**Hand-over after the visit to the water utilities' purchasing association**

Their laboratories still draw samples and catch column fractions by hand. They want a benchtop tube sampler and fraction collector. It brings a needle into any tube of one rack, and rinses the needle between tubes with a pump of its own. The framework tender covers 100 machines a year.

What they need:

- 65 tubes of 13 x 100 mm in one removable rack, which must not seat the wrong way round.
- The needle reaches within 5 mm of a tube's bottom, and clears the rims by 20 mm when it travels.
- 100 mm/s along the rack, 60 mm/s across it and 80 mm/s up and down, with 0.1 kg of their own equipment on the needle's holder.
- At least 15 ml of rinse water a minute. Laboratory staff change the pump's wearing part without tools.
- Bench space 520 x 250 mm, under a shelf at 720 mm, needle raised. Plugs and outside hoses don't count.
- One person carries it: 8 kg at most, with rack and empty tubes.
- Supply from their standard 24 V, 60 W adapters.
- RS-232 on a nine-pin socket, a contact input that advances one tube, and a connection for the bench's stop button. The sample line is 1.6 mm PTFE.
- Indoors. An overturned tube (10 ml) must not reach the electronics.
- Safety to IEC 61010-1. No finger may get into the base through an opening for moving parts.
- Their own technicians do repairs, so electronics and drives must be reachable with hand tools.

The tender caps the price at 5,800 euros, so our works cost has to stay under 2,300.

We have turning, milling, grinding, sheet metal work, welding and assembly in house. Regular suppliers do castings, extrusions, mouldings, printed parts, springs, circuit boards and coating.

The designer's answer:

**A needle over 65 tall tubes**

I start with the rack. Thirteen columns by five rows at 15 mm pitch put the outer tubes 180 x 60 mm apart, in a rack 208 x 78 mm. The tip has to go 96 mm below the rims, to 3.5 mm above the tube's inner bottom. With 20 mm of clearance on top I need 116 mm of lift and take 120. More would cost height. The lead screw grows with the stroke, and the tube that covers it also rises with the slider, so each millimetre of stroke adds two. At 120 mm the cap tops out at 648 mm; at 160 it would stand at 728, over the shelf's limit.

What moves along the rack? If the rack itself moves, it sweeps 208 + 180 = 388 mm. Beside an 89 mm pump that leaves 43 mm of the 520 for end plates and fittings, and every move shakes open tubes. The rack stays still.

The needle can then hang from an arm on one rear column, or from a portal with a column on each side. Head and payload weigh about 6.4 N and hang some 20 mm beside two 6 mm rods that lie 26 mm apart. Each rod takes 6.4 x 20 / 26 = 4.9 N sideways, in opposite directions. On an arm reaching 130 mm, each rod bends 4.9 x 130³ / (3 x 193,000 x 64) = 0.29 mm. The head twists, and the tip, 171 mm below, moves 3.8 mm. The needle has only 4.8 mm of room in the tube. Held at both ends over 152 mm, the same rods let the tip move 0.4 mm. The portal wins.

It joins its two sides under the deck by a 5 mm plate, which leaves the base through a slot on each side. The slots are 7 mm high, too low for a finger.

**Three moves and their drives**

Along the rack the portal, with head and payload, is about 2.3 kg. At 1 m/s² that is 2.3 N, and I allow 6 N for bushes and cable chain. A 0.42 N m stepper on a 20-tooth belt pulley of 6.4 mm radius gives 66 N at standstill; I count on 23 N at 100 mm/s, which is only 150 rpm. One full step is 0.2 mm, fine enough for a tube, so a screw would add nothing here. The portal runs on four ball bushes, rated 410 N each, on two hardened 12 mm shafts. With the whole 23 N on one shaft, its 337 mm span sags 23 x 337³ / (48 x 206,000 x 1,018) = 0.09 mm. Travel is 203 mm.

Across the rack I need about 4 N for 0.65 kg and friction. A 0.12 N m stepper with an 8 mm lead screw as its shaft gives 94 N before losses; I count on 12 N at 450 rpm. It sits in the rear tower. A turned register centres it in the rear column, in a bore cut together with the rods' seats. The screw's front journal floats in a 695 bearing, so the thrust stays in the tower. The 84 mm of travel covers five rows and a rinse well behind them.

For the lift, 0.25 kg is 2.5 N, and with friction about 6 N. A small 0.06 N m stepper drives the screw through a 1:1 belt, gives 47 N before losses, and is counted at 10 N and 600 rpm. Two 685 bearings carry the screw. There is no brake. The weight turns the screw back with 2.5 N x 8 mm / 2π = 3.2 N mm, and only the motor's detent and friction oppose that.

Encoders on three axes would eat into the works cost. I use open-loop steppers with a home switch each. A lost step then goes unnoticed until the next homing, and fractions can land in the wrong tubes. That stays open: the controller has to check each axis against its home switch during a rack, and the buyer has to say how many tubes may lie between two checks.

**Rinse water and its pump**

A diaphragm pump would be smaller, but its valves sit in the liquid and are no job for laboratory staff. In a roller pump it is mainly the hose that wears. Ten rollers squeeze a 2.4 x 4 mm silicone hose against a shoe over 140 degrees, so at least three always close it. The gap of 1.10 mm, 1.25 with play taken up, squeezes two 0.8 mm walls by 22 per cent. I reckon with 0.32 ml a turn, or 19 ml a minute at 60 rpm.

The hose pushes the rotor sideways with an estimated 46 N, 10.5 mm above the upper of two bearings that lie 5 mm apart. The upper one takes 46 x 15.5 / 5 = 143 N. A motor's own bearings shouldn't carry that, so the rotor has two 6801 bearings in the platform, and a loose dog passes torque only: about 0.05 N m needed, 0.13 available, from a 0.26 N m motor. The bearings slide into their seats. With 0.02 mm of play in each, the rotor gives way at the hose by 0.01 + 10.5 x 0.02 / 5 = 0.05 mm more than in tight seats, and the gap is that much smaller.

The well fills from below and spills over a weir level with the tubes' rims, so the needle is rinsed over its whole wetted length.

**Metal, spills and wires**

Floor, deck and side panels contain 0.51 litres of 2 mm sheet. In steel they would add 2.6 kg to a 7.4 kg machine. Even 1.2 mm steel would add 1.0 kg, and only 0.6 kg is left to 8 kg. They are 5052 aluminium, laser-cut, folded where needed and powder-coated.

At 100 a year and this price I want no casting or moulding tools. Most plates are laser-cut, most blocks milled from 6061 bar, and the pump's pins, rollers and spout turned or ground from stainless. The rotor's disc and the shoe are milled acetal. The needle's guide is PTFE, which needs no oil near a sample. The rack's cells leave 1.5 mm webs in 4 mm plate, so they are drilled. Its two coned locators stand off centre: a rack turned round meets the rinse station and can't seat.

The deck's skirts drip into a sloping gutter on each side panel. The gutters empty 175 mm past the circuit board, through pipes in the floor. A sump under the pump leads a split hose's water to a spout in front, where it is seen.

The gutters stop 79 mm short of the skirts' right end, over the bay with fuse and switch, and over the deck's bare ends a spill would run down onto switch, socket and the board's plugs. Glued rubber strips along those 79 mm, both ends and the pump's platform turn it back to the gutters. They stand 4 mm high. The end strips only lean on the deck's edge, so that it still lifts off. Soft sealant between the deck and its three cross plates stops what seeps in there or at the deck's screws. In front of the platform they shut in 89 x 72 mm on three sides, where 10 ml would stand 1.6 mm deep.

One flat twelve-core cable runs through a chain to the portal and up the tower; a clamped loop goes on to the head. The sample line is held in a spring clip on the depth rod. The stop button breaks the motors' supply.

**Putting it together and getting back in**

The shafts, bushes and belt drive are built between left plate and bulkhead, and lowered onto the floor. The right end follows, then the deck with rinse station, pump platform and pump motor, and then rubber strips, rotor, hose and shoe. The portal, built complete on the bench, is screwed on from below, and the side panels close the base. With the portal near mid-travel, each comes off by four screws. It carries no wire, and behind it lie the board, belt, and X and pump motors. The tower's cover gives access to the Y motor, and the Z motor stands open on the head. The pump motor is harder to change: its screws lie under the rotor. Compound in the bearings' seats would have to be warmed to draw them, so they slide in dry, and the dog on the motor's shaft holds the rotor down. With the hub's plug out and the dog's screw slack, the rotor lifts out by hand.

**Against the brief**

- Tubes and rack: met; every column and row lies at least 4 mm inside the travel.
- Dip and clearance: met, 3.5 mm from the bottom where 5 are allowed, and 24 mm over the rims where 20 are asked.
- Speeds with 0.1 kg: to be tested.
- Rinse flow: 19 ml a minute by estimate, to be tested.
- Hose change: met. A thumb screw frees the shoe, which swings open.
- Size: met as drawn, 464 x 219 x 648 mm over drain barb, tower and raised cap, against 520 x 250 x 720. The screen named below makes it 240 mm deep, so its hinges and carriers have to fit into the last 10 mm.
- Mass: missed with the screen, and to be weighed. Without it the machine has 7.4 kg by estimate: 7.3 kg of drawn parts, and 0.1 kg of wires, chain links and the board's components. The screen named below adds 0.7 kg before hinges and switch. That makes 8.1 kg and misses the limit, so at least 0.1 kg, and the weight of hinges, switch and the lift's spring, has to be saved on end plates and tower.
- Supply: about 30 W expected, to be tested.
- Connections: on the board, to be tested with its software.
- Sample line: met. The clip holds it, and a silicone sleeve joins it to the needle, which stands 5 mm out of its sheath for this.
- Access for repair: met, though the board must come out before the X motor can drop clear of its bracket, and shoe, hose and rotor before the pump motor.
- Spill: to be tested. The outer 1.2 mm of each skirt hangs over the gutter's rim, not its trough, but a drop there can only run into the trough or out over the panel. Where there is no gutter, the rubber strips hold back 10 ml with 2.4 mm of height to spare.
- Finger openings in the base: met, 7 mm against the 12 mm of the standard's test finger.
- IEC 61010-1: missed without a guard, and my main worry. The portal is unguarded above the deck, and near its right end the tower passes 2 mm behind the pump's platform. The hose must be changed with the machine off. A clear hood up to the raised cap would take 0.83 m² of 1.5 mm polycarbonate, or 1.5 kg, and only 0.6 kg is left. So a screen 300 mm high round all four sides, 430 x 240 mm and 0.7 kg, has to keep hands from needle, portal and pump, with a switch that cuts the motors when it opens; whether a hand that reaches over it can be hurt has to be tested too. Still to be worked out are what carries the screen outside the portal's path, its door for rack and hose, and where its weight is saved.
- Holding the lift without current: missed, as only detent and friction oppose the weight. As the stop button cuts the current, a constant-force spring of about 3 N has to carry the slider's 2.5 N, so that the needle can't sink. Its place above the stroke and its life have to be worked out. With a rinse after each tube a rack takes 130 strokes, so a spring good for 10,000 would last 77 racks.
- Works cost: not costed, so it isn't shown to stay under 2,300 euros; parts, coating and assembly have to be priced before release. Open-loop motors and parts that need no casting or moulding tools serve it.

The screen with its switch, the lift's spring and the lighter end plates and tower are not yet in the model below, nor in the size and the 7.4 kg given; the release waits for them all.

design.py (build123d, millimetres) builds the pieces and their assembly, and ends with product, the parts list, where each made piece names the folder of its shop programs. Its other words: bodies: what moves as one, the first standing still; joins: how the copies of a body hold; joints: a tree, each at 0 in the pose drawn; couples: gears, screws, belts and cables; cables: drawn only; order: each copy with the way it comes from, and how far; show: about six seconds of the product at work; yearly: how many are made in a year; spec: the ratings, loads, sizes and flows of such a product; drives: what moves each axis; tools: tool points with their payload; unit: two parts of one bought reducer or screw. Part 1 of 4:

FILE: design.py
"""Gantry sampler and fraction collector: a portal carries a dipping probe over a rack of 65 tubes; a roller pump feeds its rinse well."""

import functools
import math

from build123d import *


# ---- Threads and screws: ISO metric coarse
PITCH = {2: 0.4, 2.5: 0.45, 3: 0.5, 4: 0.7, 5: 0.8, 6: 1}
CLEARANCE = {2: 2.4, 2.5: 2.9, 3: 3.4, 4: 4.5, 5: 5.5}
KEY = {2: 1.5, 2.5: 2, 3: 2.5, 4: 3, 6: 5}
SINK = 2.24  # head of ISO 10642, times the thread
EDGE_THREAD = {2: 6, 2.5: 7, 3: 8, 4: 10}  # usual depth of a blind thread

# ---- Fits, on the diameter
RUNNING, SLIP, PRESS, BUSH_PRESS, PIN_PRESS, STRETCH = 0.03, 0.02, 0.01, 0.03, 0.05, 0.97

# ---- Base
BASE_L, BASE_W, DECK_Z = 430, 160, 135
FEET_D, FEET_H, FEET_X, FEET_Y = 20, 5, 185, 60
SHEET, BEND_R = 2, 2
EDGE_BREAK = 0.3  # on the cut edges of deck and side panels, under the powder
FLOOR_Z = FEET_H + SHEET
PANEL_TOP, NOTCH_L, NOTCH_Z = DECK_Z - 0.5, 260, 106
PAN_FLANGE_Z, PAN_DRAIN_D, PAN_DRAINS = 20, 8, [(172, 0), (-35, -30), (-175, 45)]
CLINCH_SHANK, CLINCH_D, CLINCH_H = 4.2, 6.3, 1.5  # self-clinching nut M3
PLATE_T = 8
PLATE_W, PLATE_H = BASE_W - 2 * SHEET, DECK_Z - SHEET - FLOOR_Z
END_X = (BASE_L - PLATE_T) / 2
BULKHEAD_X = (NOTCH_L + PLATE_T) / 2
FLOOR_SCREW_Y = 67
SIDE_SCREW_Z = (30, 110)
DECK_W = PLATE_W - 0.6
SKIRT_L = BASE_L - 2 * PLATE_T - 2
SKIRT_Z = 113  # the slot between skirt and notch is 7 high, too low for a finger
SKIRT_RELIEF_Z = 124  # behind the rear panel, to reach the pump's barbs
DECK_SCREW_Y, PLATFORM_SCREW_Y = 19, 66
GUTTER, GUTTER_SLOT, GUTTER_FLOOR, GUTTER_X, GUTTER_L, GUTTER_FALL = 15, 12, 4, -205, 332, 1  # falls one degree to the right
GUTTER_OUTLET, GUTTER_SPOUT_L, GUTTER_SPOUT_SEAT, DRAIN_D, DRAIN_BORE = GUTTER_L - GUTTER / 2, 8, 3, 8, 6
DOWNPIPE_X, DOWNPIPE_Y, DOWNPIPE_D, DOWNPIPE_TOP, DOWNPIPE_SPIGOT, DOWNPIPE_HOLE, DOWNPIPE_CLIP_Z = 120, 68.5, 10, 79, 4, 8.2, 55
FUNNEL_D, FUNNEL_H, FUNNEL_BORE, FUNNEL_DEPTH = 16, 9, 14, 4
DAM, DAM_Y = 4, 70
EDGE_DAM_W, SHORT_DAM_L, END_DAM_Z = 10, 15, 127  # strips over the deck's bends, as far as the panels' outside, and on the end plates
PORT_WINDOW = (-30, FLOOR_Z, 64, 56)  # y, z, width, height; its upper half is cut
BULKHEAD_W, BULKHEAD_WINDOW, FINGER_NOTCH, HOSE_RELIEF_Y = DECK_W - 2 * SHEET - 1, (0, 40, 120, 44), (76, 107, 44, 24), 69.5

# ---- Right end: y and z of each fitting
SWITCH_AT, SWITCH_HOLE, SWITCH_WALL, SWITCH_POCKET, SWITCH_TABS = (58, 88), 20, 2, 27, 3.5
LAMP_AT, FUSE_AT, INLET_AT, DRAIN_AT = (-52, 116), (-52, 100), (-52, 84), (-52, 69)
SOCKET_AT, SOCKET_TAGS, FUSE_TAGS = (58, 45), (0, -4), (-3, 3)
PANEL_HOLE, PANEL_THREAD, PANEL_NUT_H, PORT_THREAD, FINE_PITCH = 12.2, 12, 4.3, 8, 1

# ---- Stepper motors: side, length, screw square, thread, thread depth, shaft length
NEMA17_LONG, NEMA17 = (42.3, 40, 31, 3, 4.5, 24), (42.3, 34, 31, 3, 4.5, 24)
NEMA14, NEMA11 = (35, 28, 26, 3, 4, 0), (28, 32, 23, 2.5, 2.5, 20)
PILOT, PILOT_H, PILOT_HOLE = 22, 2, 22.2
MOTOR_SHAFT, SHAFT_FLAT, FLAT_L = 5, 2, 15

# ---- GT2 belts and pulleys
BELT_PITCH, BELT_W, BELT_BACK, BELT_LAND = 2, 6, 0.376, 0.254
BELT_TOOTH = [(0.216, 0.706), (0.481, 0.471), (0.68, 0)]
PULLEY_TEETH, PULLEY_OD, PULLEY_D, PULLEY_HUB, PULLEY_FACE, PULLEY_RIM = 20, 12.22, 16, 7, 7, 1
PULLEY_TURN = PULLEY_TEETH * BELT_PITCH
PULLEY_R = PULLEY_TURN / (2 * math.pi)
PULLEY_MIDDLE = PULLEY_HUB + PULLEY_RIM + PULLEY_FACE / 2

# ---- X axis
X_RANGE = (-154, 49)
SHAFT_D, SHAFT_Y, SHAFT_Z, SHAFT_SEAT = 12, 45, 80, 5
SHAFT_X0 = -END_X + PLATE_T / 2 - SHAFT_SEAT + 0.2
SHAFT_L = BULKHEAD_X + END_X - PLATE_T + 2 * SHAFT_SEAT - 0.4
BALL_BUSH_D, BALL_BUSH_L = 21, 30
BLOCK_L, BLOCK_W, BLOCK_UNDER = 64, 28, 17
BUFFER_GAP, X_BUFFER_D, X_BUFFER_L = 1, 20, 3
STOP_COLLAR_D, STOP_COLLAR_L, STOP_SCREW_D, STOP_SCREW_L = 22, 12, 6, 8  # DIN 705 A 12
X_MOTOR_X, IDLER_X, X_MOTOR_Z, TENSION = -173, 117, 77, 6
BRACKET_T, BRACKET_R, BRACKET_W, BRACKET_L, BRACKET_H, BRACKET_SCREW = 3, 4, 48, 60, 28, (16, 21)
TENSION_BLOCK, TENSION_BLOCK_X, TENSION_Z = (10, 40, 20), -16, 93  # its x is from the motor's axis
X_PULLEY_Z = X_MOTOR_Z + 7  # its set screw meets the shaft's flat
X_BELT_Z = X_PULLEY_Z + PULLEY_MIDDLE
IDLER_BLOCK_L, IDLER_BLOCK_W, IDLER_BLOCK_H, IDLER_SCREW_Y, IDLER_SLEEVE = 25, 22, 14, 6, 11
IDLER_Z = X_BELT_Z - IDLER_SLEEVE / 2
BELT_BLOCK_L, BELT_BLOCK_W, BELT_BLOCK_H, BELT_BLOCK_SCREW = 26, 16, 23, 7
CLAMP_L, CLAMP_T, CLAMP_H, CLAMP_SCREW_Z = 24, 4, 20, 6
CLAMP_GROOVE, CLAMP_GROOVE_W, CLAMP_GROOVE_L, CLAMP_GROOVES = 0.5, 1.5, 6.4, CLAMP_L // BELT_PITCH + 1
CLAMP_Y = BELT_LAND + BELT_TOOTH[0][1] - CLAMP_GROOVE - PULLEY_R
BELT_BLOCK_Y = -PULLEY_R - BELT_BACK
FLAG_T, X_FLAG_L, X_FLAG_W, X_FLAG_TIP = 1, 48, 14, 6
X_SENSOR_Y = -19
SENSOR_PITCH, SENSOR_EAR, SENSOR_W, SENSOR_H, SENSOR_GAP, SENSOR_LEAD_HOLE = 19, 3, 6.4, 11, 3.2, 7

# ---- Cable chain and trunk
CHAIN_W, CHAIN_H, CHAIN_BORE_W, CHAIN_BORE_H, CHAIN_X = 26.5, 15, 20, 10, -35  # x of the fixed end's hinge; the chain lies under the rear shaft
CHAIN_END_L, CHAIN_FLOOR, CHAIN_SCREW, CHAIN_OVERHANG = 24, (CHAIN_H - CHAIN_BORE_H) / 2, (18, 6), 10
TRUNK_W, TRUNK_T = 15.3, 1.2  # flat, twelve cores at 1.27; in the chain it rolls on 15 to 17 times its thickness
TRUNK_BEND, TRUNK_RISE_Y, TRUNK_SLOT_W, TRUNK_GROOVE_W, TRUNK_GROOVE = 6, 22, 10, 17, 1.6
TRUNK_SLOT_Y = TRUNK_RISE_Y + TRUNK_BEND / 2
TRUNK_CLAMP, TRUNK_CLAMP_X, TRUNK_CLAMP_SCREW = (8, BLOCK_W, 4), 35, 10.5  # its x is from the chain's hinge
TRUNK_GRIP_W, TRUNK_GRIP = math.ceil(TRUNK_W), 1  # squeezes the trunk by a sixth
WIRE_CLIP_D, CLIP_PAD = 5, 0.8

# ---- Head lead, with a P-clip at each end of its loop
HEAD_LEAD_D = 3.2
P_CLIP_D, P_CLIP_W, P_CLIP_T, P_CLIP_BEND, P_CLIP_HOLE, P_CLIP_SCREW, P_CLIP_END = 3, 10, 1.2, 1, 4.4, 9.5, 14.5
P_CLIP_RISE, P_CLIP_LEGS = P_CLIP_D / 2 + P_CLIP_T, 2 * P_CLIP_T + 0.2
WASHERS = {2.5: (6, 2.7, 0.5), 4: (9, 4.3, 0.8)}  # ISO 7089

# ---- Portal
GANTRY_X = 60
FOOT_X, FOOT_L, FOOT_T, FOOT_H, FOOT_Y, FOOT_SCREW_X = 52, 50, 12, 33, 98, 16
CARRIAGE_PLATE_Z, CARRIAGE_PLATE_T = NOTCH_Z + 1, 5
FOOT_Z = CARRIAGE_PLATE_Z + CARRIAGE_PLATE_T
FOOT_PLATE_W, FOOT_PLATE_T = 26, 4
BLOCK_X = FOOT_X + (FOOT_L - BLOCK_L) / 2
BELT_BLOCK_X = FOOT_X - (FOOT_L - BELT_BLOCK_L) / 2
BELT_BLOCK_Z = CARRIAGE_PLATE_Z - BELT_BLOCK_H
COLUMN_W, COLUMN_T, COLUMN_Y, COLUMN_TOP = 30, 6, 76, 333
FRONT_COLUMN_Z = FOOT_Z + FOOT_H + FOOT_PLATE_T
REAR_COLUMN_Z = DECK_Z + 25  # a finger has room under it, on the deck and on the pump's platform
WINDOW_D, WINDOW_Z = 14, (178, 197, 231, 250)
COLUMN_SCREW_X, COLUMN_SCREW_Z = 8, (166, 275)
TOWER_W, TOWER_T, TOWER_TOP, TOWER_DEPTH = 82, 4, 345, 39
COVER_GAP = 0.3  # each side of tower plate and bars, for the powder and the scatter of the bends
COVER_INSIDE = TOWER_W + 2 * COVER_GAP
TOWER_Y = COLUMN_Y + COLUMN_T
TOWER_BACK = TOWER_Y + TOWER_T
TOWER_SCREW_Z = (128, 139)
BAR_W, BAR_H, BAR_Z, BAR_SCREW_X = 10, 8, (154, 337), 25
Y_SENSOR_X = 95
LEAD_CLIP_X, LEAD_Y, LEAD_Z, GROMMET_D = 36, 91, 287, 6  # the head lead leaves by the cover's left side

# ---- Y axis
Y_RANGE = (-19, 65)  # 4 past the rack's front row, and 2.5 past the rinse well's centre
Y_SCREW_Z, LEAD_SCREW_D, LEAD, JOURNAL = 313, 8, 8, 5
ROD_D, ROD_DX, ROD_DZ, ROD_SEAT, ROD_THREAD = 6, 9, 13, 2, 7
ROD_L = 2 * (COLUMN_Y + ROD_SEAT)
SCREW_WINDOW = 19
Y_REGISTER_D, Y_REGISTER_L, Y_REGISTER_SPIGOT, Y_REGISTER_BORE, Y_REGISTER_HOLE = 25, 6.8, 3, 10, 26
BEARING_695, BEARING_685 = (5, 13, 4, 7.6), (5, 11, 5, 6.9)  # bore, outside, width, inner ring
NUT_D, NUT_L = 12, 10
BUSH_D, BUSH_L = 10, 10
Y_BUFFER_D, Y_BUFFER_L = 10, 6
Y_PLATE_W, Y_PLATE_H, Y_PLATE_T, Y_PLATE_SCREW = 56, 36, 3, (23.5, 10)

HEAD_X0, HEAD_X1, HEAD_Y0, HEAD_Y1, HEAD_Z0, HEAD_Z1 = 47, 77, -50, -21, 291, 338
TOP_BAR_X, TOP_BAR_Y0, TOP_BAR_Y1, TOP_BAR_Z = 28, -46, -14, 328
ARM_X, ARM_Z = 33.5, 298
RIB_T, RIB_Z, RIB_FILLET = 4.5, 316, 4.5  # carries the head lead's clip
RIB_CLIP = (TOP_BAR_X + P_CLIP_W / 2, HEAD_Y1 - RIB_T, ARM_Z + RIB_FILLET)
WING_X, WING_Y, WING_Z = 62, 4, 314
Y_NUT_Y = -35
Y_FLAG_Z, Y_FLAG_X, Y_FLAG_Y, Y_FLAG_LEAF, Y_FLAG_LEG, Y_FLAG_SCREW = 288.5, 100, -4, (-30, 15), 14, (4, 310)

# ---- Z axis
Z_RANGE = (0, 120)
Z_SCREW_AT, Z_SCREW_TOP, Z_JOURNAL_Z = (40, -34), 499, 270
Z_BELT_C = 28
Z_MOTOR_AT = (Z_SCREW_AT[0], Z_SCREW_AT[1] + Z_BELT_C)
Z_SPACER_D, Z_SPACER_L = 6.8, 5
Z_PULLEY_Z = HEAD_Z0 - Z_SPACER_L
Z_PLATE_SCREWS, Z_PLATE_EDGE = [(51, -25.5), (58, -32)], 14.5
GUIDE_AT, GUIDE_D, GUIDE_BORE, GUIDE_TOP = (38, -21), 8, 3.1, 499
HALL_D, HALL_L, HALL_Z, MAGNET = 4, 12, 472, (12, 9, 3)  # at full lift the ring is round the switch's sensing end, with about 70 mT along it
GUIDE_STOP_D, GUIDE_STOP_H, GUIDE_THREAD, GUIDE_THREAD_L, GUIDE_TAP_L = 11, 4, 5, 6.5, 8
GUIDE_NOSE_D, GUIDE_NOSE_L = 3.8, GUIDE_TOP - HALL_Z - HALL_L - 0.2
SLIDER_X0, SLIDER_X1, SLIDER_Y0, SLIDER_Y1, SLIDER_Z, SLIDER_H = 27, 71, -47, -25, 361, 17
LUG_W, LUG_Y = 16, -13
SLIDER_BUSH_D, SLIDER_BUSH_L, SLIDER_BUSH_Z = 10, 12, SLIDER_Z + 4
Z_NUT_SEAT = 9
COVER_TUBE_D, COVER_TUBE_WALL, COVER_TUBE_SEAT, COVER_TUBE_TOP = 14, 1, 7, 519
CAP_D, CAP_Z, CAP_H = 17, 506, 22
DEPTH_ROD_AT, DEPTH_ROD_D, DEPTH_ROD_L = (64, -34), 6, 155
CLIP_SEAT_Z, CLIP_SEAT_D, CLIP_SEAT_H = 423, 12, 5
LINE_D, LINE_GROOVE_W, LINE_GROOVE, CLIP_LEAD = 1.6, 2, 0.5, (1, 0.6)  # for a 1/16 inch PTFE sample line
JAW_D, JAW_T, JAW_FLARE, JAW_SLEEVE_D, JAW_SLEEVE_L = 13, 2.2, 1, 7.4, 9  # the sleeve lies inside the spring
JAW_RING, JAW_RECESS, JAW_GAP = (7, 1.5), 0.7, 0.7  # the O-ring's bore and cord
CLIP_SPRING_D, CLIP_WIRE, CLIP_SPRING_L, CLIP_FREE_L, CLIP_COILS = 9, 0.7, 30, 46, 9  # presses with 6.5 N
CLIP_COLLAR_D, CLIP_COLLAR_H = 11, 6
PROBE_AT = (32, -41)
NEEDLE_D, NEEDLE_BORE, NEEDLE_Z, NEEDLE_L = 1.6, 0.8, 142, 350
SHEATH_D, SHEATH_BORE, SHEATH_Z, SHEATH_L = 4, 1.7, 303, 184
SLEEVE_D, SLEEVE_L = 3, 14  # 5 of it on the needle, the rest on the sample line
PROBE_GUIDE_X, PROBE_GUIDE_Y, PROBE_GUIDE_T = (21, 62), (-50, -38), 4
PROBE_GUIDE_SCREWS, NEEDLE_HOLE = [(51, -45), (58, -45)], 1.8
DOWELS, DOWEL_D, DOWEL_L, DOWEL_SLOT = [(37, -46), (44, -46)], 3, 10, 1  # one places the probe guide, and one in a slot clocks it

# ---- Rack
TUBE_D, TUBE_L, TUBE_WALL, TUBE_PITCH, COLUMNS, ROWS = 13, 100, 0.9, 15, 13, 5
RACK_AT, SHELF_L, SHELF_W, SHELF_T, RACK_END_T = (-28, -26), 202, 78, 4, 3
SHELF_Z, CELL_D, CUP_D = (0, 28, 60), 13.5, 8
RACK_SCREW_Y = 22.5
LOCATOR_D, LOCATOR_LAND, LOCATOR_H, LOCATOR_TIP, LOCATOR_HOLE, LOCATOR_THREAD = 9, 3, 11, 2.5, 9.3, 7  # too thick for a tube's cup
LOCATORS = [(-4.5 * TUBE_PITCH, 0.5 * TUBE_PITCH), (4.5 * TUBE_PITCH, 1.5 * TUBE_PITCH)]  # turned round, the rack lands on the rinse station
TUBE_Z = DECK_Z + SHELF_T + math.sqrt(TUBE_D**2 - CUP_D**2) / 2 - TUBE_D / 2

# ---- Rinse station
RINSE_AT, RINSE_L, RINSE_W, RINSE_H, RINSE_SCREW_X = (34.5, 21.5), 28, 13, 110, 18
RINSE_FOOT_L, RINSE_FOOT_H, RINSE_FILLET = 46, 16, 6
WELL_D, WELL_FLOOR, WELL_PITCH, WEIR_W, WEIR_DEPTH = 9, 6.5, 15, 5, 7  # the weir is over the tubes' rims, the floor under the deepest dip
WELL_THREAD, ELBOW_THREAD, ELBOW_RISE, ELBOW_NECK, ELBOW_HOLE, BARB_L = 5, 10, 10, 5, 11, 7
SEAL_CORD, SEAL_SEAT_D, SEAL_SEAT_DEPTH = 1, 7.4, 0.8  # O-ring 5 x 1, squeezed by a fifth
HOSE_D, HOSE_BORE, HOSE_BEND, HOSE_NOTCH, DRAIN_HOSE_Y = 4, 2.4, 8, 10, -2
HOSE_Z, LOW_HOSE_Z = DECK_Z - ELBOW_RISE, 112

# ---- Pump
PUMP_AT = (170, 52)
PLATFORM_X, PLATFORM_Y, PLATFORM_T = (126, 215), (2, 80), 10
BOSS_D, BOSS_H, SUMP_D, SUMP_DEPTH, WEEP_D, WEEP_Z = 25, 3, 51, 4, 3, 2.3
BEARING_6801, ROTOR_BEARING_Z, BEARING_SHOULDER = (12, 21, 5, 14.9), DECK_Z + 2, 18.5
ROTOR_SPIGOT_D, ROTOR_SEAT_D = BEARING_6801[0] + PRESS, BEARING_6801[1] + SLIP  # the inner rings turn under the hose's load and are tight; the outer ones slide in
SHOE_X, SHOE_Y, SHOE_H, SHOE_CORNER, TRACK_R, WRAP = (126, 211), (5, 62), 19, 10, 23.5, 140
SHOE_Z = DECK_Z + PLATFORM_T
MOUTH_FLARE = 5  # degrees; the shoe's mouth opens towards the barbs
SHOE_GROOVES, SHOE_GROOVE_X, SHOE_GROOVE_Y, SHOE_GROOVE_W, SHOE_GROOVE_DEPTH = (6, 13), 158, 40, 3, 3
SHOE_WINDOW = (198, 14, 14, 5, 2)  # x, y, length, width, depth
ROTOR_D, ROTOR_FLANGE, ROTOR_HUB_D, ROTOR_HUB_H, ROTOR_DISC_T = 45, 4, 27, 13.5, 9.5
ROTOR_SPIGOT, ROTOR_BORE, ROTOR_RECESS = 2 * BEARING_6801[2], 6, (28, 14.5, 2)  # the recess hoods the boss
ROTOR_Z = ROTOR_BEARING_Z + ROTOR_SPIGOT
FLUTE_R, FLUTE_DEPTH = 4, 1.5
DOG, DOG_PLAY, DOG_SCREW_Z = (12, 10, 13), 0.3, 3
DOG_Z = ROTOR_Z + ROTOR_FLANGE + DOG_PLAY
ROLLERS, ROLLER_D, ROLLER_L, ROLLER_PIN_L = 10, 8, 12.8, 28
ROLLER_BEARING, ROLLER_STANDOFF = (3, 6, 2.5, 3.9), 0.25  # its inner ring is that much wider on each side
ROLLER_PIN = ROLLER_BEARING[0] - SLIP
ROLLER_SPACER = (5.5, 3.1, ROLLER_L - 2 * (ROLLER_BEARING[2] + ROLLER_STANDOFF))  # between the inner rings
PUMP_GAP = 1.1  # 1.25 with the play taken up, 0.05 of it in the bearings' seats: two walls of 0.8 +- 0.05 are squeezed by 17 to 26 per cent
ROLLER_R, ROLLER_Z = TRACK_R - PUMP_GAP - ROLLER_D / 2, ROTOR_Z + ROTOR_FLANGE + (ROTOR_HUB_H - ROLLER_L) / 2
PUMP_HOSE_Z = SHOE_Z + ELBOW_RISE
PUMP_HOSE_R, PUMP_HOSE_RUN, PUMP_HOSE_HOLE = TRACK_R - HOSE_D / 2, 28, 4  # the rollers leave the hose 5 before each barb
REGISTER_D, REGISTER_H = 28, 1.8  # centres the motor in the platform, through the deck
POST_AT, POST_D, POST_H, LOCK_AT, LOCK_NECK_D, LOCK_NECK_H = (132, 54), 9, 12, (205, 56), 7.5, 8
SHANK_D, SHANK_SEAT, SHANK_THREAD, RELIEF_D, RELIEF_W, SHOE_FLOAT, LOCK_GAP = 6, 3, 6.5, 3, 1.4, 0.2, 0.5  # of post and lock
HANDLE_AT, HANDLE_T, HANDLE_L, HANDLE_H, HANDLE_TOP = (142, 17), 6, 18, 21, 6
SPOUT_X, SPOUT_D, SPOUT_H, SPOUT_BORE = 167, 8, 2, 4.4
LEAK_D, LEAK_L, SPOUT_SHANK = 6, 30, 6

# ---- Control board
BOARD_AT, BOARD_L, BOARD_W, BOARD_T, BOARD_INSET, STANDOFF_H = (-206, -72), 150, 84, 1.6, 5, 8
BOARD_Z = FEET_H + STANDOFF_H
BOARD_HOLES = [(x, y) for x in (BOARD_INSET, BOARD_L / 2, BOARD_L - BOARD_INSET) for y in (BOARD_INSET, BOARD_W - BOARD_INSET)]
PLUGS = {"portal": (134, 58), "power": (143, 30), "lamp": (143, 16), "pump motor": (116, 7), "x home": (94, 7), "x motor": (52, 7)}
PORTS = {"host": (9.1, 29), "stop": (6, 53), "trigger": (4, 66.5)}  # in the left plate's window; the plugs of the last two stand proud of it
DRIVERS = {"X": (52, 21, 90), "Y": (114, 70, 180), "Z": (114, 45, 180), "P": (116, 21, 90)}  # x, y, turn
TOWER_PLUG_Z, TOWER_PLUG = 233, (22, 26, 10)  # width, length, height
HALL_PLUG_AT, HALL_PLUG = (HEAD_X0, -29, 315), (6, 12, 4)

UP, DOWN, LEFT, RIGHT, FRONT, REAR = (0, 0, 1), (0, 0, -1), (-1, 0, 0), (1, 0, 0), (0, -1, 0), (0, 1, 0)
ABOVE, BELOW = (Align.CENTER, Align.CENTER, Align.MIN), (Align.CENTER, Align.CENTER, Align.MAX)
SIDES = (-1, 1)


# ---------------------------------------------------------------- Features

def on(points, way):
    """A place at each point, with its z along the way."""
    return [Plane(origin=p, z_dir=way).location for p in points]


def slab(x0, x1, y0, y1, z0, z1, mode=Mode.ADD):
    with Locations((x0, y0, z0)):
        Box(x1 - x0, y1 - y0, z1 - z0, align=Align.MIN, mode=mode)


def drum(d, z0, z1, mode=Mode.ADD):
    with Locations((0, 0, z0)):
        Cylinder(d / 2, z1 - z0, align=ABOVE, mode=mode)


def holes(points, way, d, depth):
    """Flat-bottomed or through holes in the face that looks along the way."""
    with Locations(*on(points, way)):
        Cylinder(d / 2, depth, align=BELOW, mode=Mode.SUBTRACT)


def cones(points, way, d, depth, angle):
    with Locations(*[place * Pos(0, 0, -depth) for place in on(points, way)]):
        Cone(0, d / 2, d / 2 / math.tan(math.radians(angle / 2)), align=BELOW, mode=Mode.SUBTRACT)


def tapped(points, way, d, depth=None):
    """Blind threads, with the tap drill two pitches deeper."""
    depth = depth or EDGE_THREAD[d]
    holes(points, way, d, depth)
    holes(points, way, d - PITCH[d], depth + 2 * PITCH[d])
    cones(points, way, d - PITCH[d], depth + 2 * PITCH[d], 118)


def countersunk(points, way, d, depth):
    holes(points, way, CLEARANCE[d], depth)
    cones(points, way, SINK * d, 0, 90)


def seats(points, way, d, depth, lead=0.4):
    """Fitting bores with a lead-in."""
    holes(points, way, d, depth)
    with Locations(*on(points, way)):
        Cone(d / 2, d / 2 + lead, lead, align=BELOW, mode=Mode.SUBTRACT)


def square(pitch):
    return [(i * pitch / 2, j * pitch / 2) for i in SIDES for j in SIDES]


def folded(points, t, r):
    """The section of a bent sheet along its middle line."""
    with BuildSketch() as section:
        with BuildLine():
            FilletPolyline(*points, radius=r + t / 2)
        trace(line_width=t)
    return section.sketch


def ring(outer, bore, length, edge=0.0):
    with BuildPart() as part:
        drum(outer, 0, length)
        if edge:
            chamfer(part.edges().filter_by(GeomType.CIRCLE), edge)
        if bore:
            drum(bore, 0, length, Mode.SUBTRACT)
    return part.part


def polar(centre, r, angle):
    return centre[0] + r * math.cos(math.radians(angle)), centre[1] + r * math.sin(math.radians(angle))


def less(point, origin):
    return tuple(a - b for a, b in zip(point, origin))


# ---------------------------------------------------------------- Hole patterns that two pieces share

FRAME_X = (-END_X, BULKHEAD_X, END_X)
FLOOR_SCREWS = [(x, s * FLOOR_SCREW_Y) for x in FRAME_X for s in SIDES]
DECK_SCREWS = [(-END_X, -DECK_SCREW_Y), (-END_X, DECK_SCREW_Y), (BULKHEAD_X, -DECK_SCREW_Y), (END_X, -DECK_SCREW_Y)]
PLATFORM_SCREWS = [(BULKHEAD_X, PLATFORM_SCREW_Y), (END_X, PLATFORM_SCREW_Y)]
STANDOFFS = [(BOARD_AT[0] + x, BOARD_AT[1] + y) for x, y in BOARD_HOLES]
CELLS = [((i - (COLUMNS - 1) / 2) * TUBE_PITCH, (j - (ROWS - 1) / 2) * TUBE_PITCH) for j in range(ROWS) for i in range(COLUMNS)]
WELLS = [(RINSE_AT[0] + s * WELL_PITCH / 2, RINSE_AT[1]) for s in SIDES]  # overflow, rinse
RINSE_SCREWS = [(RINSE_AT[0] + s * RINSE_SCREW_X, RINSE_AT[1]) for s in SIDES]
PUMP_SCREWS = [(PUMP_AT[0] + x, PUMP_AT[1] + y) for x, y in square(NEMA17[2])]
TRACK_ENDS = [(270 + s * WRAP / 2, 270 + s * (WRAP / 2 + 90)) for s in SIDES]  # where the track ends, and the way on from there
PUMP_HOSE_HOLES = [polar(polar(PUMP_AT, PUMP_HOSE_R, end), PUMP_HOSE_RUN, way) for end, way in TRACK_ENDS]
ROLLER_PINS = [polar((0, 0), ROLLER_R, 360 * (k + 0.5) / ROLLERS) for k in range(ROLLERS)]
DOWNPIPES = [(DOWNPIPE_X, s * DOWNPIPE_Y) for s in SIDES]
CHAIN_HINGE_X, CHAIN_TOP = BLOCK_X - BLOCK_L / 2 - CHAIN_OVERHANG, SHAFT_Z - BLOCK_UNDER  # of the moving end
FLOOR_CHAIN_SCREWS, BLOCK_CHAIN_SCREWS = [[(x + CHAIN_SCREW[0], SHAFT_Y + s * CHAIN_SCREW[1]) for s in SIDES] for x in (CHAIN_X, CHAIN_HINGE_X)]
FLOOR_CLAMP_SCREWS, BLOCK_CLAMP_SCREWS = [[(x + TRUNK_CLAMP_X, SHAFT_Y + s * TRUNK_CLAMP_SCREW) for s in SIDES] for x in (CHAIN_X, CHAIN_HINGE_X)]
X_MOTOR_SCREWS = square(NEMA17_LONG[2])  # the first two also hold the tension block
BLOCK_SCREWS = [(i * FOOT_SCREW_X, j * SHAFT_Y) for i in SIDES for j in SIDES]
FOOT_SCREWS = [(i * FOOT_SCREW_X, j * (FOOT_Y - FOOT_T / 2)) for i in SIDES for j in SIDES]
BELT_BLOCK_SCREWS = [(s * BELT_BLOCK_SCREW, -BELT_BLOCK_W / 2) for s in SIDES]
CLAMP_SCREWS = [(0, s * CLAMP_SCREW_Z) for s in SIDES]
TOWER_SCREWS = [(s * FOOT_SCREW_X, z) for s in SIDES for z in TOWER_SCREW_Z]
COLUMN_SCREWS = [(s * COLUMN_SCREW_X, z) for s in SIDES for z in COLUMN_SCREW_Z]
BAR_SCREWS = [(s * BAR_SCREW_X, z) for s in SIDES for z in BAR_Z]
Y_PLATE_SCREWS = [(i * Y_PLATE_SCREW[0], j * Y_PLATE_SCREW[1]) for i in SIDES for j in SIDES]
RODS = [(ROD_DX, Y_SCREW_Z + s * ROD_DZ) for s in SIDES]
Y_FLAG_SCREWS = [(Y_FLAG_Y + s * Y_FLAG_SCREW[0], Y_FLAG_SCREW[1]) for s in SIDES]
X_SENSOR_Z = BELT_BLOCK_Z - FLAG_T / 2
SLIDER_MID, GUIDE_SCREW_Z = SLIDER_Z + SLIDER_H / 2, (TOP_BAR_Z + HEAD_Z1) / 2
HEAD = (*Z_SCREW_AT, HEAD_Z0)  # origin of the Y carriage and what is screwed to it


# ---------------------------------------------------------------- Base

def make_floor_pan():
    """A spill leaves by its drain holes, under the level of the board. Origin: middle of the underside."""
    side, flat, high = (DECK_W - SHEET) / 2, DECK_W / 2 - SHEET - BEND_R, PAN_FLANGE_Z - FEET_H
    with BuildPart() as pan:
        extrude(Plane.YZ * folded([(-side, high), (-side, SHEET / 2), (side, SHEET / 2), (side, high)], SHEET, BEND_R), amount=SKIRT_L / 2, both=True)
        slab(-BASE_L / 2, BASE_L / 2, -flat, flat, 0, SHEET)
        for s in SIDES:  # ears under the end plates, clear of the bends
            x0, x1 = sorted((s * (SKIRT_L / 2 + SHEET), s * BASE_L / 2))
            slab(x0, x1, -DECK_W / 2, DECK_W / 2, 0, SHEET)
        holes([(x, y, 0) for x, y in FLOOR_SCREWS], DOWN, CLEARANCE[4], SHEET)
        holes([(x, y, 0) for x, y in STANDOFFS + FLOOR_CHAIN_SCREWS + FLOOR_CLAMP_SCREWS], DOWN, CLINCH_SHANK, SHEET)  # for M3 clinch standoffs and nuts
        holes([(x, y, 0) for x, y in DOWNPIPES], DOWN, DOWNPIPE_HOLE, SHEET)
        holes([(x, y, 0) for x, y in PAN_DRAINS], DOWN, PAN_DRAIN_D, SHEET)
    return pan.part


def make_side_panel():
    """White; front and rear are alike. Origin: middle of the inner face's lower edge."""
    high = PANEL_TOP - FEET_H
    with BuildPart() as panel:
        with BuildSketch(Plane.XZ):
            RectangleRounded(BASE_L, high, 1, align=(Align.CENTER, Align.MIN))
            with Locations((0, high)):
                RectangleRounded(NOTCH_L, 2 * (PANEL_TOP - NOTCH_Z), 1, mode=Mode.SUBTRACT)
        extrude(amount=SHEET)
        holes([(s * END_X, 0, z - FEET_H) for s in SIDES for z in SIDE_SCREW_Z], REAR, CLEARANCE[3], SHEET)
    return panel.part


def make_deck():
    """Black channel; the portal's carriage plate passes under its skirts. Origin: middle of the top."""
    side, flat = (DECK_W - SHEET) / 2, DECK_W / 2 - SHEET - BEND_R
    with BuildPart() as deck:
        extrude(Plane.YZ * folded([(-side, SKIRT_Z - DECK_Z), (-side, -SHEET / 2), (side, -SHEET / 2), (side, SKIRT_Z - DECK_Z)], SHEET, BEND_R), amount=SKIRT_L / 2, both=True)
        slab(BULKHEAD_X, BASE_L / 2, flat, DECK_W / 2, SKIRT_Z - DECK_Z, SKIRT_RELIEF_Z - DECK_Z, Mode.SUBTRACT)
        slab(-BASE_L / 2, BASE_L / 2, -flat, flat, -SHEET, 0)
        for s in SIDES:  # ears over the end plates, clear of the bends
            x0, x1 = sorted((s * (SKIRT_L / 2 + SHEET), s * BASE_L / 2))
            slab(x0, x1, -DECK_W / 2, DECK_W / 2, -SHEET, 0)
        holes([(x, y, 0) for x, y in DECK_SCREWS + PLATFORM_SCREWS + PUMP_SCREWS], UP, CLEARANCE[3], SHEET)
        holes([(RACK_AT[0] + x, RACK_AT[1] + y, 0) for x, y in LOCATORS], UP, CLEARANCE[3], SHEET)
        holes([(*p, 0) for p in WELLS], UP, ELBOW_HOLE, SHEET)
        holes([(*p, 0) for p in RINSE_SCREWS], UP, CLEARANCE[4], SHEET)
        holes([(*p, 0) for p in PUMP_HOSE_HOLES], UP, PUMP_HOSE_HOLE, SHEET)
        holes([(*PUMP_AT, 0)], UP, REGISTER_D + 1, SHEET)
    return deck.part


def frame_plate(x, sides, wide=PLATE_W):
    """What the three cross plates share. Origin: middle of the lower edge."""
    with BuildPart() as plate:
        slab(-PLATE_T / 2, PLATE_T / 2, -wide / 2, wide / 2, 0, PLATE_H)
        tapped([(0, s * FLOOR_SCREW_Y, 0) for s in SIDES], DOWN, 4)
        tapped([(0, y, PLATE_H) for at, y in DECK_SCREWS + PLATFORM_SCREWS if at == x], UP, 3)
        for s in sides:
            tapped([(0, s * PLATE_W / 2, z - FLOOR_Z) for z in SIDE_SCREW_Z], (0, s, 0), 3)
    return plate.part


def window(y, z, wide, high, r):
    with BuildSketch(Plane.YZ) as opening:
        with Locations((y, z - FLOOR_Z)):
            RectangleRounded(wide, high, r)
    return opening.sketch


def make_left_plate():
    face = PLATE_T / 2
    with BuildPart() as plate:
        add(frame_plate(-END_X, SIDES))
        extrude(window(*PORT_WINDOW, 4), amount=PLATE_T, both=True, mode=Mode.SUBTRACT)  # for the serial, stop and trigger plugs
        seats([(face, s * SHAFT_Y, SHAFT_Z - FLOOR_Z) for s in SIDES], RIGHT, SHAFT_D, SHAFT_SEAT)
        holes([(face, s * BRACKET_SCREW[0], X_MOTOR_Z + BRACKET_SCREW[1] - FLOOR_Z) for s in SIDES], RIGHT, 4, PLATE_T)
        holes([(face, 0, TENSION_Z - FLOOR_Z)], RIGHT, CLEARANCE[4], PLATE_T)  # for the belt's tension screw
    return plate.part


def make_bulkhead():
    """Carries the X shafts, idler and home switch, and walls off the pump's bay."""
    face = -PLATE_T / 2
    with BuildPart() as plate:
        add(frame_plate(BULKHEAD_X, (), BULKHEAD_W))
        chamfer(plate.edges().filter_by(Axis.X).filter_by(GeomType.LINE), BEND_R)
        extrude(window(*BULKHEAD_WINDOW, 10), amount=PLATE_T, both=True, mode=Mode.SUBTRACT)
        extrude(window(*FINGER_NOTCH, 5), amount=PLATE_T, both=True, mode=Mode.SUBTRACT)  # to reach the pump's outlet barb
        slab(face, -face, HOSE_RELIEF_Y, BULKHEAD_W / 2, FINGER_NOTCH[1] - FLOOR_Z, PLATE_H, Mode.SUBTRACT)
        with BuildSketch(Plane.YZ):  # open at the top, so that the deck lifts off with its hoses
            with Locations((RINSE_AT[1], PLATE_H), (DRAIN_HOSE_Y, PLATE_H)):
                SlotCenterToCenter(2 * (DECK_Z - SHEET - HOSE_Z), HOSE_NOTCH, rotation=90)
        extrude(amount=PLATE_T, both=True, mode=Mode.SUBTRACT)
        seats([(face, s * SHAFT_Y, SHAFT_Z - FLOOR_Z) for s in SIDES], LEFT, SHAFT_D, SHAFT_SEAT)
        holes([(face, s * IDLER_SCREW_Y, IDLER_Z - IDLER_BLOCK_H / 2 - FLOOR_Z) for s in SIDES], LEFT, CLEARANCE[4], PLATE_T)
        holes([(face, X_SENSOR_Y, X_SENSOR_Z + s * SENSOR_PITCH / 2 - FLOOR_Z) for s in SIDES], LEFT, 3, PLATE_T)
        holes([(face, X_SENSOR_Y, X_SENSOR_Z - FLOOR_Z)], LEFT, SENSOR_LEAD_HOLE, PLATE_T)
    return plate.part


def make_right_plate():
    def inner(*places):
        return [(-PLATE_T / 2, y, z - FLOOR_Z) for y, z in places]

    with BuildPart() as plate:
        add(frame_plate(END_X, SIDES))
        holes(inner(SWITCH_AT), LEFT, SWITCH_HOLE, PLATE_T)
        holes(inner(SWITCH_AT), LEFT, SWITCH_POCKET, PLATE_T - SWITCH_WALL)
        holes(inner(FUSE_AT, SOCKET_AT), LEFT, PANEL_HOLE, PLATE_T)
        holes(inner(INLET_AT, DRAIN_AT), LEFT, PORT_THREAD, PLATE_T)  # M8 x 1
        holes(inner(LAMP_AT), LEFT, 5.1, PLATE_T)  # 5 mm LED
        holes(inner(LAMP_AT), LEFT, 6.5, 3)
    return plate.part


def make_gutter():
    """Trough under each skirt of the deck, closed at both ends: it takes spills past the board to its spout, and stiffens the panel. Origin: under its high end."""
    outlet = [(GUTTER_OUTLET, 0, 0)]
    with BuildPart() as gutter:
        slab(0, GUTTER_L, -GUTTER / 2, GUTTER / 2, 0, GUTTER)
        with BuildSketch(Plane.XY.offset(GUTTER_FLOOR)):
            SlotCenterPoint((GUTTER_L / 2, 0), (GUTTER_OUTLET, 0), GUTTER_SLOT)
        extrude(amount=GUTTER, mode=Mode.SUBTRACT)
        holes(outlet, DOWN, DRAIN_BORE, GUTTER_FLOOR)
        holes(outlet, DOWN, DRAIN_D + 0.1, GUTTER_SPOUT_SEAT)
    return gutter.part


def make_gutter_spout():
    """Ends just over the downpipe's funnel, so that the panel comes off with its gutter."""
    return ring(DRAIN_D, DRAIN_BORE, GUTTER_SPOUT_L)


def make_downpipe():
    """Takes what the gutter's spout drops, and lets it out under the floor. Origin: the shoulder on the floor."""
    high = DOWNPIPE_TOP - FLOOR_Z
    with BuildPart() as pipe:
        drum(DOWNPIPE_D, 0, high)
        drum(FUNNEL_D, high - FUNNEL_H, high)
        drum(DRAIN_D, -DOWNPIPE_SPIGOT, 0)
        chamfer(pipe.edges().group_by(Axis.Z)[0], 0.4)
        drum(DRAIN_BORE, -DOWNPIPE_SPIGOT, high, Mode.SUBTRACT)
        holes([(0, 0, high)], UP, FUNNEL_BORE, FUNNEL_DEPTH)
        cones([(0, 0, high)], UP, FUNNEL_BORE, FUNNEL_DEPTH, 118)
    return pipe.part


# ---------------------------------------------------------------- X axis

def make_x_shaft():
    return ring(SHAFT_D - 0.02, 0, SHAFT_L, 0.8)


def make_bearing_block():
    """Origin: middle of the bore."""
    top = CARRIAGE_PLATE_Z - SHAFT_Z
    with BuildPart() as block:
        slab(-BLOCK_L / 2, BLOCK_L / 2, -BLOCK_W / 2, BLOCK_W / 2, -BLOCK_UNDER, top)
        seats([(BLOCK_L / 2, 0, 0)], RIGHT, BALL_BUSH_D, BLOCK_L)
        cones([(-BLOCK_L / 2, 0, 0)], LEFT, BALL_BUSH_D + 0.8, 0, 90)
        tapped([(FOOT_X - BLOCK_X + s * FOOT_SCREW_X, 0, top) for s in SIDES], UP, 4, 8.5)
        holes([(s * (BLOCK_L - BALL_BUSH_L) / 2, 0, -BLOCK_UNDER) for s in SIDES], DOWN, 4, BLOCK_UNDER - BALL_BUSH_D / 2 + 2)
        for places, depth in ((BLOCK_CHAIN_SCREWS, 5), (BLOCK_CLAMP_SCREWS, 7)):  # the rear block carries the cable chain's end and the trunk's clamp
            tapped([(x - BLOCK_X, y - SHAFT_Y, -BLOCK_UNDER) for x, y in places], DOWN, 3, depth)
    return block.part


def make_x_motor_bracket():
    """Origin: on the end plate, level with the motor's face. The motor slides in the slots."""
    centre = X_MOTOR_X + END_X - PLATE_T / 2
    with BuildPart() as bracket:
        extrude(Plane.XZ * folded([(BRACKET_T / 2, BRACKET_H), (BRACKET_T / 2, BRACKET_T / 2), (BRACKET_L, BRACKET_T / 2)], BRACKET_T, BRACKET_R), amount=BRACKET_W / 2, both=True)
        with BuildSketch():
            with Locations((centre, 0)):
                SlotCenterToCenter(TENSION, PILOT_HOLE)
                with Locations(*X_MOTOR_SCREWS):
                    SlotCenterToCenter(TENSION, CLEARANCE[3])
        extrude(amount=BRACKET_T, mode=Mode.SUBTRACT)
        holes([(0, s * BRACKET_SCREW[0], BRACKET_SCREW[1]) for s in SIDES], LEFT, CLEARANCE[4], BRACKET_T)
        holes([(0, 0, TENSION_Z - X_MOTOR_Z)], LEFT, CLEARANCE[4], BRACKET_T)
    return bracket.part


def make_tension_block():
    """Screwed to the X motor; a screw through the left plate draws it back, and tightens the belt. Origin: on the motor's axis, in the underside."""
    long, wide, high = TENSION_BLOCK
    draw, heads = TENSION_Z - X_MOTOR_Z - BRACKET_T, [(x, y, high) for x, y in X_MOTOR_SCREWS[:2]]
    with BuildPart() as block:
        slab(TENSION_BLOCK_X - long / 2, TENSION_BLOCK_X + long / 2, -wide / 2, wide / 2, 0, high)
        holes(heads, UP, CLEARANCE[3], high)
        holes(heads, UP, 6, high - draw)
        holes([(TENSION_BLOCK_X - long / 2, 0, draw)], LEFT, 4, long)
    return block.part


def make_idler_block():
    """Origin: under the idler."""
    back = BULKHEAD_X - PLATE_T / 2 - IDLER_X
    with BuildPart() as block:
        slab(back - IDLER_BLOCK_L, back, -IDLER_BLOCK_W / 2, IDLER_BLOCK_W / 2, -IDLER_BLOCK_H, 0)
        tapped([(0, 0, 0)], UP, 3, 10)
        tapped([(back, s * IDLER_SCREW_Y, -IDLER_BLOCK_H / 2) for s in SIDES], RIGHT, 4)
    return block.part


def make_belt_block():
    """Hangs under the carriage plate. Origin: middle of the lower edge behind the belt."""
    with BuildPart() as block:
        slab(-BELT_BLOCK_L / 2, BELT_BLOCK_L / 2, -BELT_BLOCK_W, 0, 0, BELT_BLOCK_H)
        tapped([(x, y, BELT_BLOCK_H) for x, y in BELT_BLOCK_SCREWS], UP, 3)
        tapped([(x, y, 0) for x, y in BELT_BLOCK_SCREWS], DOWN, 3, 6)
        tapped([(x, 0, X_BELT_Z - BELT_BLOCK_Z + z) for x, z in CLAMP_SCREWS], REAR, 3, 9)
    return block.part


def make_belt_clamp():
    """Its grooves take the belt's teeth. Origin: middle of the grooved face."""
    with BuildPart() as clamp:
        slab(-CLAMP_L / 2, CLAMP_L / 2, 0, CLAMP_T, -CLAMP_H / 2, CLAMP_H / 2)
        with BuildSketch(Plane.XZ):
            with GridLocations(BELT_PITCH, 0, CLAMP_GROOVES, 1):
                SlotCenterToCenter(CLAMP_GROOVE_L, CLAMP_GROOVE_W, rotation=90)
        extrude(amount=-CLAMP_GROOVE, mode=Mode.SUBTRACT)
        holes([(x, 0, z) for x, z in CLAMP_SCREWS], FRONT, CLEARANCE[3], CLAMP_T)
    return clamp.part


def make_trunk_clamp():
    """Grips the flat trunk behind each end of the chain. Origin: middle of the face that is screwed down."""
    long, wide, high = TRUNK_CLAMP
    with BuildPart() as clamp:
        Box(long, wide, high, align=ABOVE)
        Box(long, TRUNK_GRIP_W, TRUNK_GRIP, align=ABOVE, mode=Mode.SUBTRACT)
        holes([(0, s * TRUNK_CLAMP_SCREW, 0) for s in SIDES], DOWN, CLEARANCE[3], high)
    return clamp.part


def make_x_flag():
    """Origin: as the belt block's."""
    x0, y = -BELT_BLOCK_L / 2, -BELT_BLOCK_W / 2
    tip = X_SENSOR_Y - BELT_BLOCK_Y
    with BuildPart() as flag:
        with BuildSketch():
            Polygon((x0, tip - X_FLAG_TIP / 2), (x0 + X_FLAG_L, tip - X_FLAG_TIP / 2), (x0 + X_FLAG_L, tip + X_FLAG_TIP / 2), (-x0, tip + X_FLAG_TIP / 2), (-x0, y + X_FLAG_W / 2), (x0, y + X_FLAG_W / 2), align=None)
            with Locations(*BELT_BLOCK_SCREWS):
                Circle(CLEARANCE[3] / 2, mode=Mode.SUBTRACT)
        extrude(amount=-FLAG_T)
    return flag.part


# ---------------------------------------------------------------- Portal

def make_carriage_plate():
    """Joins both feet under the deck. Origin: middle of the underside."""
    top = CARRIAGE_PLATE_T
    with BuildPart() as plate:
        slab(-FOOT_L / 2, FOOT_L / 2, -FOOT_Y, FOOT_Y, 0, top)
        holes([(x, y, top) for x, y in BLOCK_SCREWS], UP, CLEARANCE[4], top)  # the blocks find their shafts before the screws are tightened
        countersunk([(BELT_BLOCK_X - FOOT_X + x, BELT_BLOCK_Y + y, top) for x, y in BELT_BLOCK_SCREWS], UP, 3, top)
        countersunk([(x, y, 0) for x, y in FOOT_SCREWS], DOWN, 4, top)
        with BuildSketch():  # the trunk comes up here, and lies in a groove under the rear skirt and the tower's foot
            with Locations((0, TRUNK_SLOT_Y)):
                SlotCenterToCenter(TRUNK_GROOVE_W, TRUNK_SLOT_W)
        extrude(amount=top, mode=Mode.SUBTRACT)
        slab(-TRUNK_GROOVE_W / 2, TRUNK_GROOVE_W / 2, TRUNK_SLOT_Y, FOOT_Y, top - TRUNK_GROOVE, top, Mode.SUBTRACT)
    return plate.part


def make_foot_block():
    with BuildPart() as block:
        Box(FOOT_L, FOOT_T, FOOT_H, align=ABOVE)
        tapped([(s * FOOT_SCREW_X, 0, 0) for s in SIDES], DOWN, 4, 8.5)
        tapped([(s * FOOT_SCREW_X, 0, FOOT_H) for s in SIDES], UP, 4)
    return block.part


def make_tower_foot():
    with BuildPart() as block:
        Box(FOOT_L, FOOT_T, FOOT_H, align=ABOVE)
        tapped([(s * FOOT_SCREW_X, 0, 0) for s in SIDES], DOWN, 4, 8.5)
        holes([(x, -FOOT_T / 2, z - FOOT_Z) for x, z in TOWER_SCREWS], FRONT, 4, FOOT_T)
    return block.part

def make_foot_plate():
    """Origin: over the middle of the foot block."""
    column = FOOT_Y - FOOT_T / 2 - COLUMN_Y - COLUMN_T / 2
    with BuildPart() as plate:
        slab(-FOOT_L / 2, FOOT_L / 2, -FOOT_T / 2, FOOT_PLATE_W - FOOT_T / 2, 0, FOOT_PLATE_T)
        countersunk([(s * FOOT_SCREW_X, 0, FOOT_PLATE_T) for s in SIDES], UP, 4, FOOT_PLATE_T)
        countersunk([(GANTRY_X - FOOT_X + s * COLUMN_SCREW_X, column, 0) for s in SIDES], DOWN, 3, FOOT_PLATE_T)
    return plate.part


def make_front_column():
    """Origin: on the Y screw's axis, in the inner face."""
    rods = [(x, 0, z - Y_SCREW_Z) for x, z in RODS]
    with BuildPart() as column:
        slab(-COLUMN_W / 2, COLUMN_W / 2, -COLUMN_T, 0, FRONT_COLUMN_Z - Y_SCREW_Z, COLUMN_TOP - Y_SCREW_Z)
        holes([(0, 0, z - Y_SCREW_Z) for z in WINDOW_Z], REAR, WINDOW_D, COLUMN_T)
        seats([(0, -COLUMN_T, 0)], FRONT, BEARING_695[1] - PRESS, BEARING_695[2])
        holes([(0, 0, 0)], REAR, BEARING_695[1] - 2, COLUMN_T)
        seats(rods, REAR, ROD_D, ROD_SEAT, 0.3)
        holes(rods, REAR, CLEARANCE[3], COLUMN_T)
        tapped([(s * COLUMN_SCREW_X, -COLUMN_T / 2, FRONT_COLUMN_Z - Y_SCREW_Z) for s in SIDES], DOWN, 3, 9)
    return column.part


def make_rear_column():
    """Origin: on the Y screw's axis, in the inner face."""
    with BuildPart() as column:
        slab(-COLUMN_W / 2, COLUMN_W / 2, 0, COLUMN_T, REAR_COLUMN_Z - Y_SCREW_Z, COLUMN_TOP - Y_SCREW_Z)
        holes([(0, 0, z - Y_SCREW_Z) for z in WINDOW_Z], FRONT, WINDOW_D, COLUMN_T)
        seats([(0, COLUMN_T, 0)], REAR, SCREW_WINDOW, COLUMN_T, 0.3)
        seats([(x, 0, z - Y_SCREW_Z) for x, z in RODS], FRONT, ROD_D, ROD_SEAT, 0.3)
        countersunk([(x, COLUMN_T, z - Y_SCREW_Z) for x, z in RODS], REAR, 3, COLUMN_T)
        holes([(x, 0, z - Y_SCREW_Z) for x, z in COLUMN_SCREWS], FRONT, 3, COLUMN_T)
    return column.part


def make_tower_plate():
    """Origin: middle of the front face's lower edge."""
    def front(places):
        return [(x, 0, z - FOOT_Z) for x, z in places]

    foot, sensor = FOOT_X - GANTRY_X, Y_SENSOR_X - GANTRY_X
    with BuildPart() as plate:
        slab(-TOWER_W / 2, TOWER_W / 2, 0, TOWER_T, 0, TOWER_TOP - FOOT_Z)
        holes(front([(0, Y_SCREW_Z)]), FRONT, Y_REGISTER_HOLE, TOWER_T)
        countersunk(front([(foot + x, z) for x, z in TOWER_SCREWS]), FRONT, 4, TOWER_T)
        holes(front(COLUMN_SCREWS), FRONT, CLEARANCE[3], TOWER_T)
        holes(front(BAR_SCREWS + [(x, Y_SCREW_Z + z) for x, z in Y_PLATE_SCREWS]), FRONT, 3, TOWER_T)
        holes(front([(sensor, Y_FLAG_Z + s * SENSOR_PITCH / 2) for s in SIDES]), FRONT, 3, TOWER_T)
        holes(front([(sensor, Y_FLAG_Z)]), FRONT, SENSOR_LEAD_HOLE, TOWER_T)
        holes(front([(LEAD_CLIP_X - GANTRY_X, LEAD_Z - P_CLIP_SCREW)]), FRONT, 4, TOWER_T)
    return plate.part


def make_tower_cover():
    """Back, two sides and a lid, folded round the tower plate. Origin: as the tower plate's."""
    side, back, high = (COVER_INSIDE + SHEET) / 2, TOWER_DEPTH - SHEET / 2, TOWER_TOP - FOOT_Z
    flat, turn = COVER_INSIDE / 2 - BEND_R, TOWER_DEPTH - SHEET - BEND_R
    with BuildPart() as cover:
        extrude(folded([(-side, 0), (-side, back), (side, back), (side, 0)], SHEET, BEND_R), amount=high - BEND_R, dir=UP)
        extrude(Plane.YZ * folded([(back, high - 2 * BEND_R), (back, high + SHEET / 2), (0, high + SHEET / 2)], SHEET, BEND_R), amount=flat, both=True)
        slab(-TOWER_W / 2, TOWER_W / 2, 0, turn, high, high + SHEET)
        for s in SIDES:
            slab(s * side - SHEET / 2, s * side + SHEET / 2, 0, turn, high - BEND_R, high + SHEET)
        holes([(side + SHEET, TOWER_T + BAR_W / 2, z - FOOT_Z) for z in BAR_Z], RIGHT, CLEARANCE[3], 2 * (side + SHEET))
        with BuildSketch(Plane.YZ.offset(-side)):  # open to the front, so that the cover slides off the head lead's grommet
            SlotCenterPoint((0, LEAD_Z - FOOT_Z), (LEAD_Y - TOWER_Y, LEAD_Z - FOOT_Z), GROMMET_D)
        extrude(amount=SHEET, both=True, mode=Mode.SUBTRACT)
    return cover.part


def make_cover_bar():
    """Takes the cover's screws."""
    with BuildPart() as bar:
        Box(TOWER_W, BAR_W, BAR_H)
        holes([(s * BAR_SCREW_X, BAR_W / 2, 0) for s in SIDES], REAR, CLEARANCE[3], BAR_W)
        for s in SIDES:
            tapped([(s * TOWER_W / 2, 0, 0)], (s, 0, 0), 3)
    return bar.part


def make_y_motor_plate():
    """NEMA 14 face. Origin: on the axis, against the tower plate."""
    with BuildPart() as plate:
        with BuildSketch(Plane.XZ):
            RectangleRounded(Y_PLATE_W, Y_PLATE_H, 2)
            Circle(Y_REGISTER_HOLE / 2, mode=Mode.SUBTRACT)
        extrude(amount=-Y_PLATE_T)
        countersunk([(x, 0, z) for x, z in square(NEMA14[2])], FRONT, 3, Y_PLATE_T)
        holes([(x, 0, z) for x, z in Y_PLATE_SCREWS], FRONT, CLEARANCE[3], Y_PLATE_T)
    return plate.part


def make_y_register():
    """Centres the Y motor's pilot in the rear column's window, which is bored together with the rods' seats. Origin: on the column's back."""
    with BuildPart() as register:
        drum(Y_REGISTER_D, 0, Y_REGISTER_L)
        drum(SCREW_WINDOW - RUNNING, -Y_REGISTER_SPIGOT, 0)
        chamfer(register.edges().group_by(Axis.Z)[0], 0.4)
        seats([(0, 0, Y_REGISTER_L)], UP, PILOT + RUNNING, PILOT_H + 0.3, 0.3)
        drum(Y_REGISTER_BORE, -Y_REGISTER_SPIGOT, Y_REGISTER_L, Mode.SUBTRACT)
    return register.part


def make_y_rod():
    with BuildPart() as rod:
        add(ring(ROD_D - RUNNING, 0, ROD_L, 0.3))
        tapped([(0, 0, 0)], DOWN, 3, ROD_THREAD)
        tapped([(0, 0, ROD_L)], UP, 3, ROD_THREAD)
    return rod.part
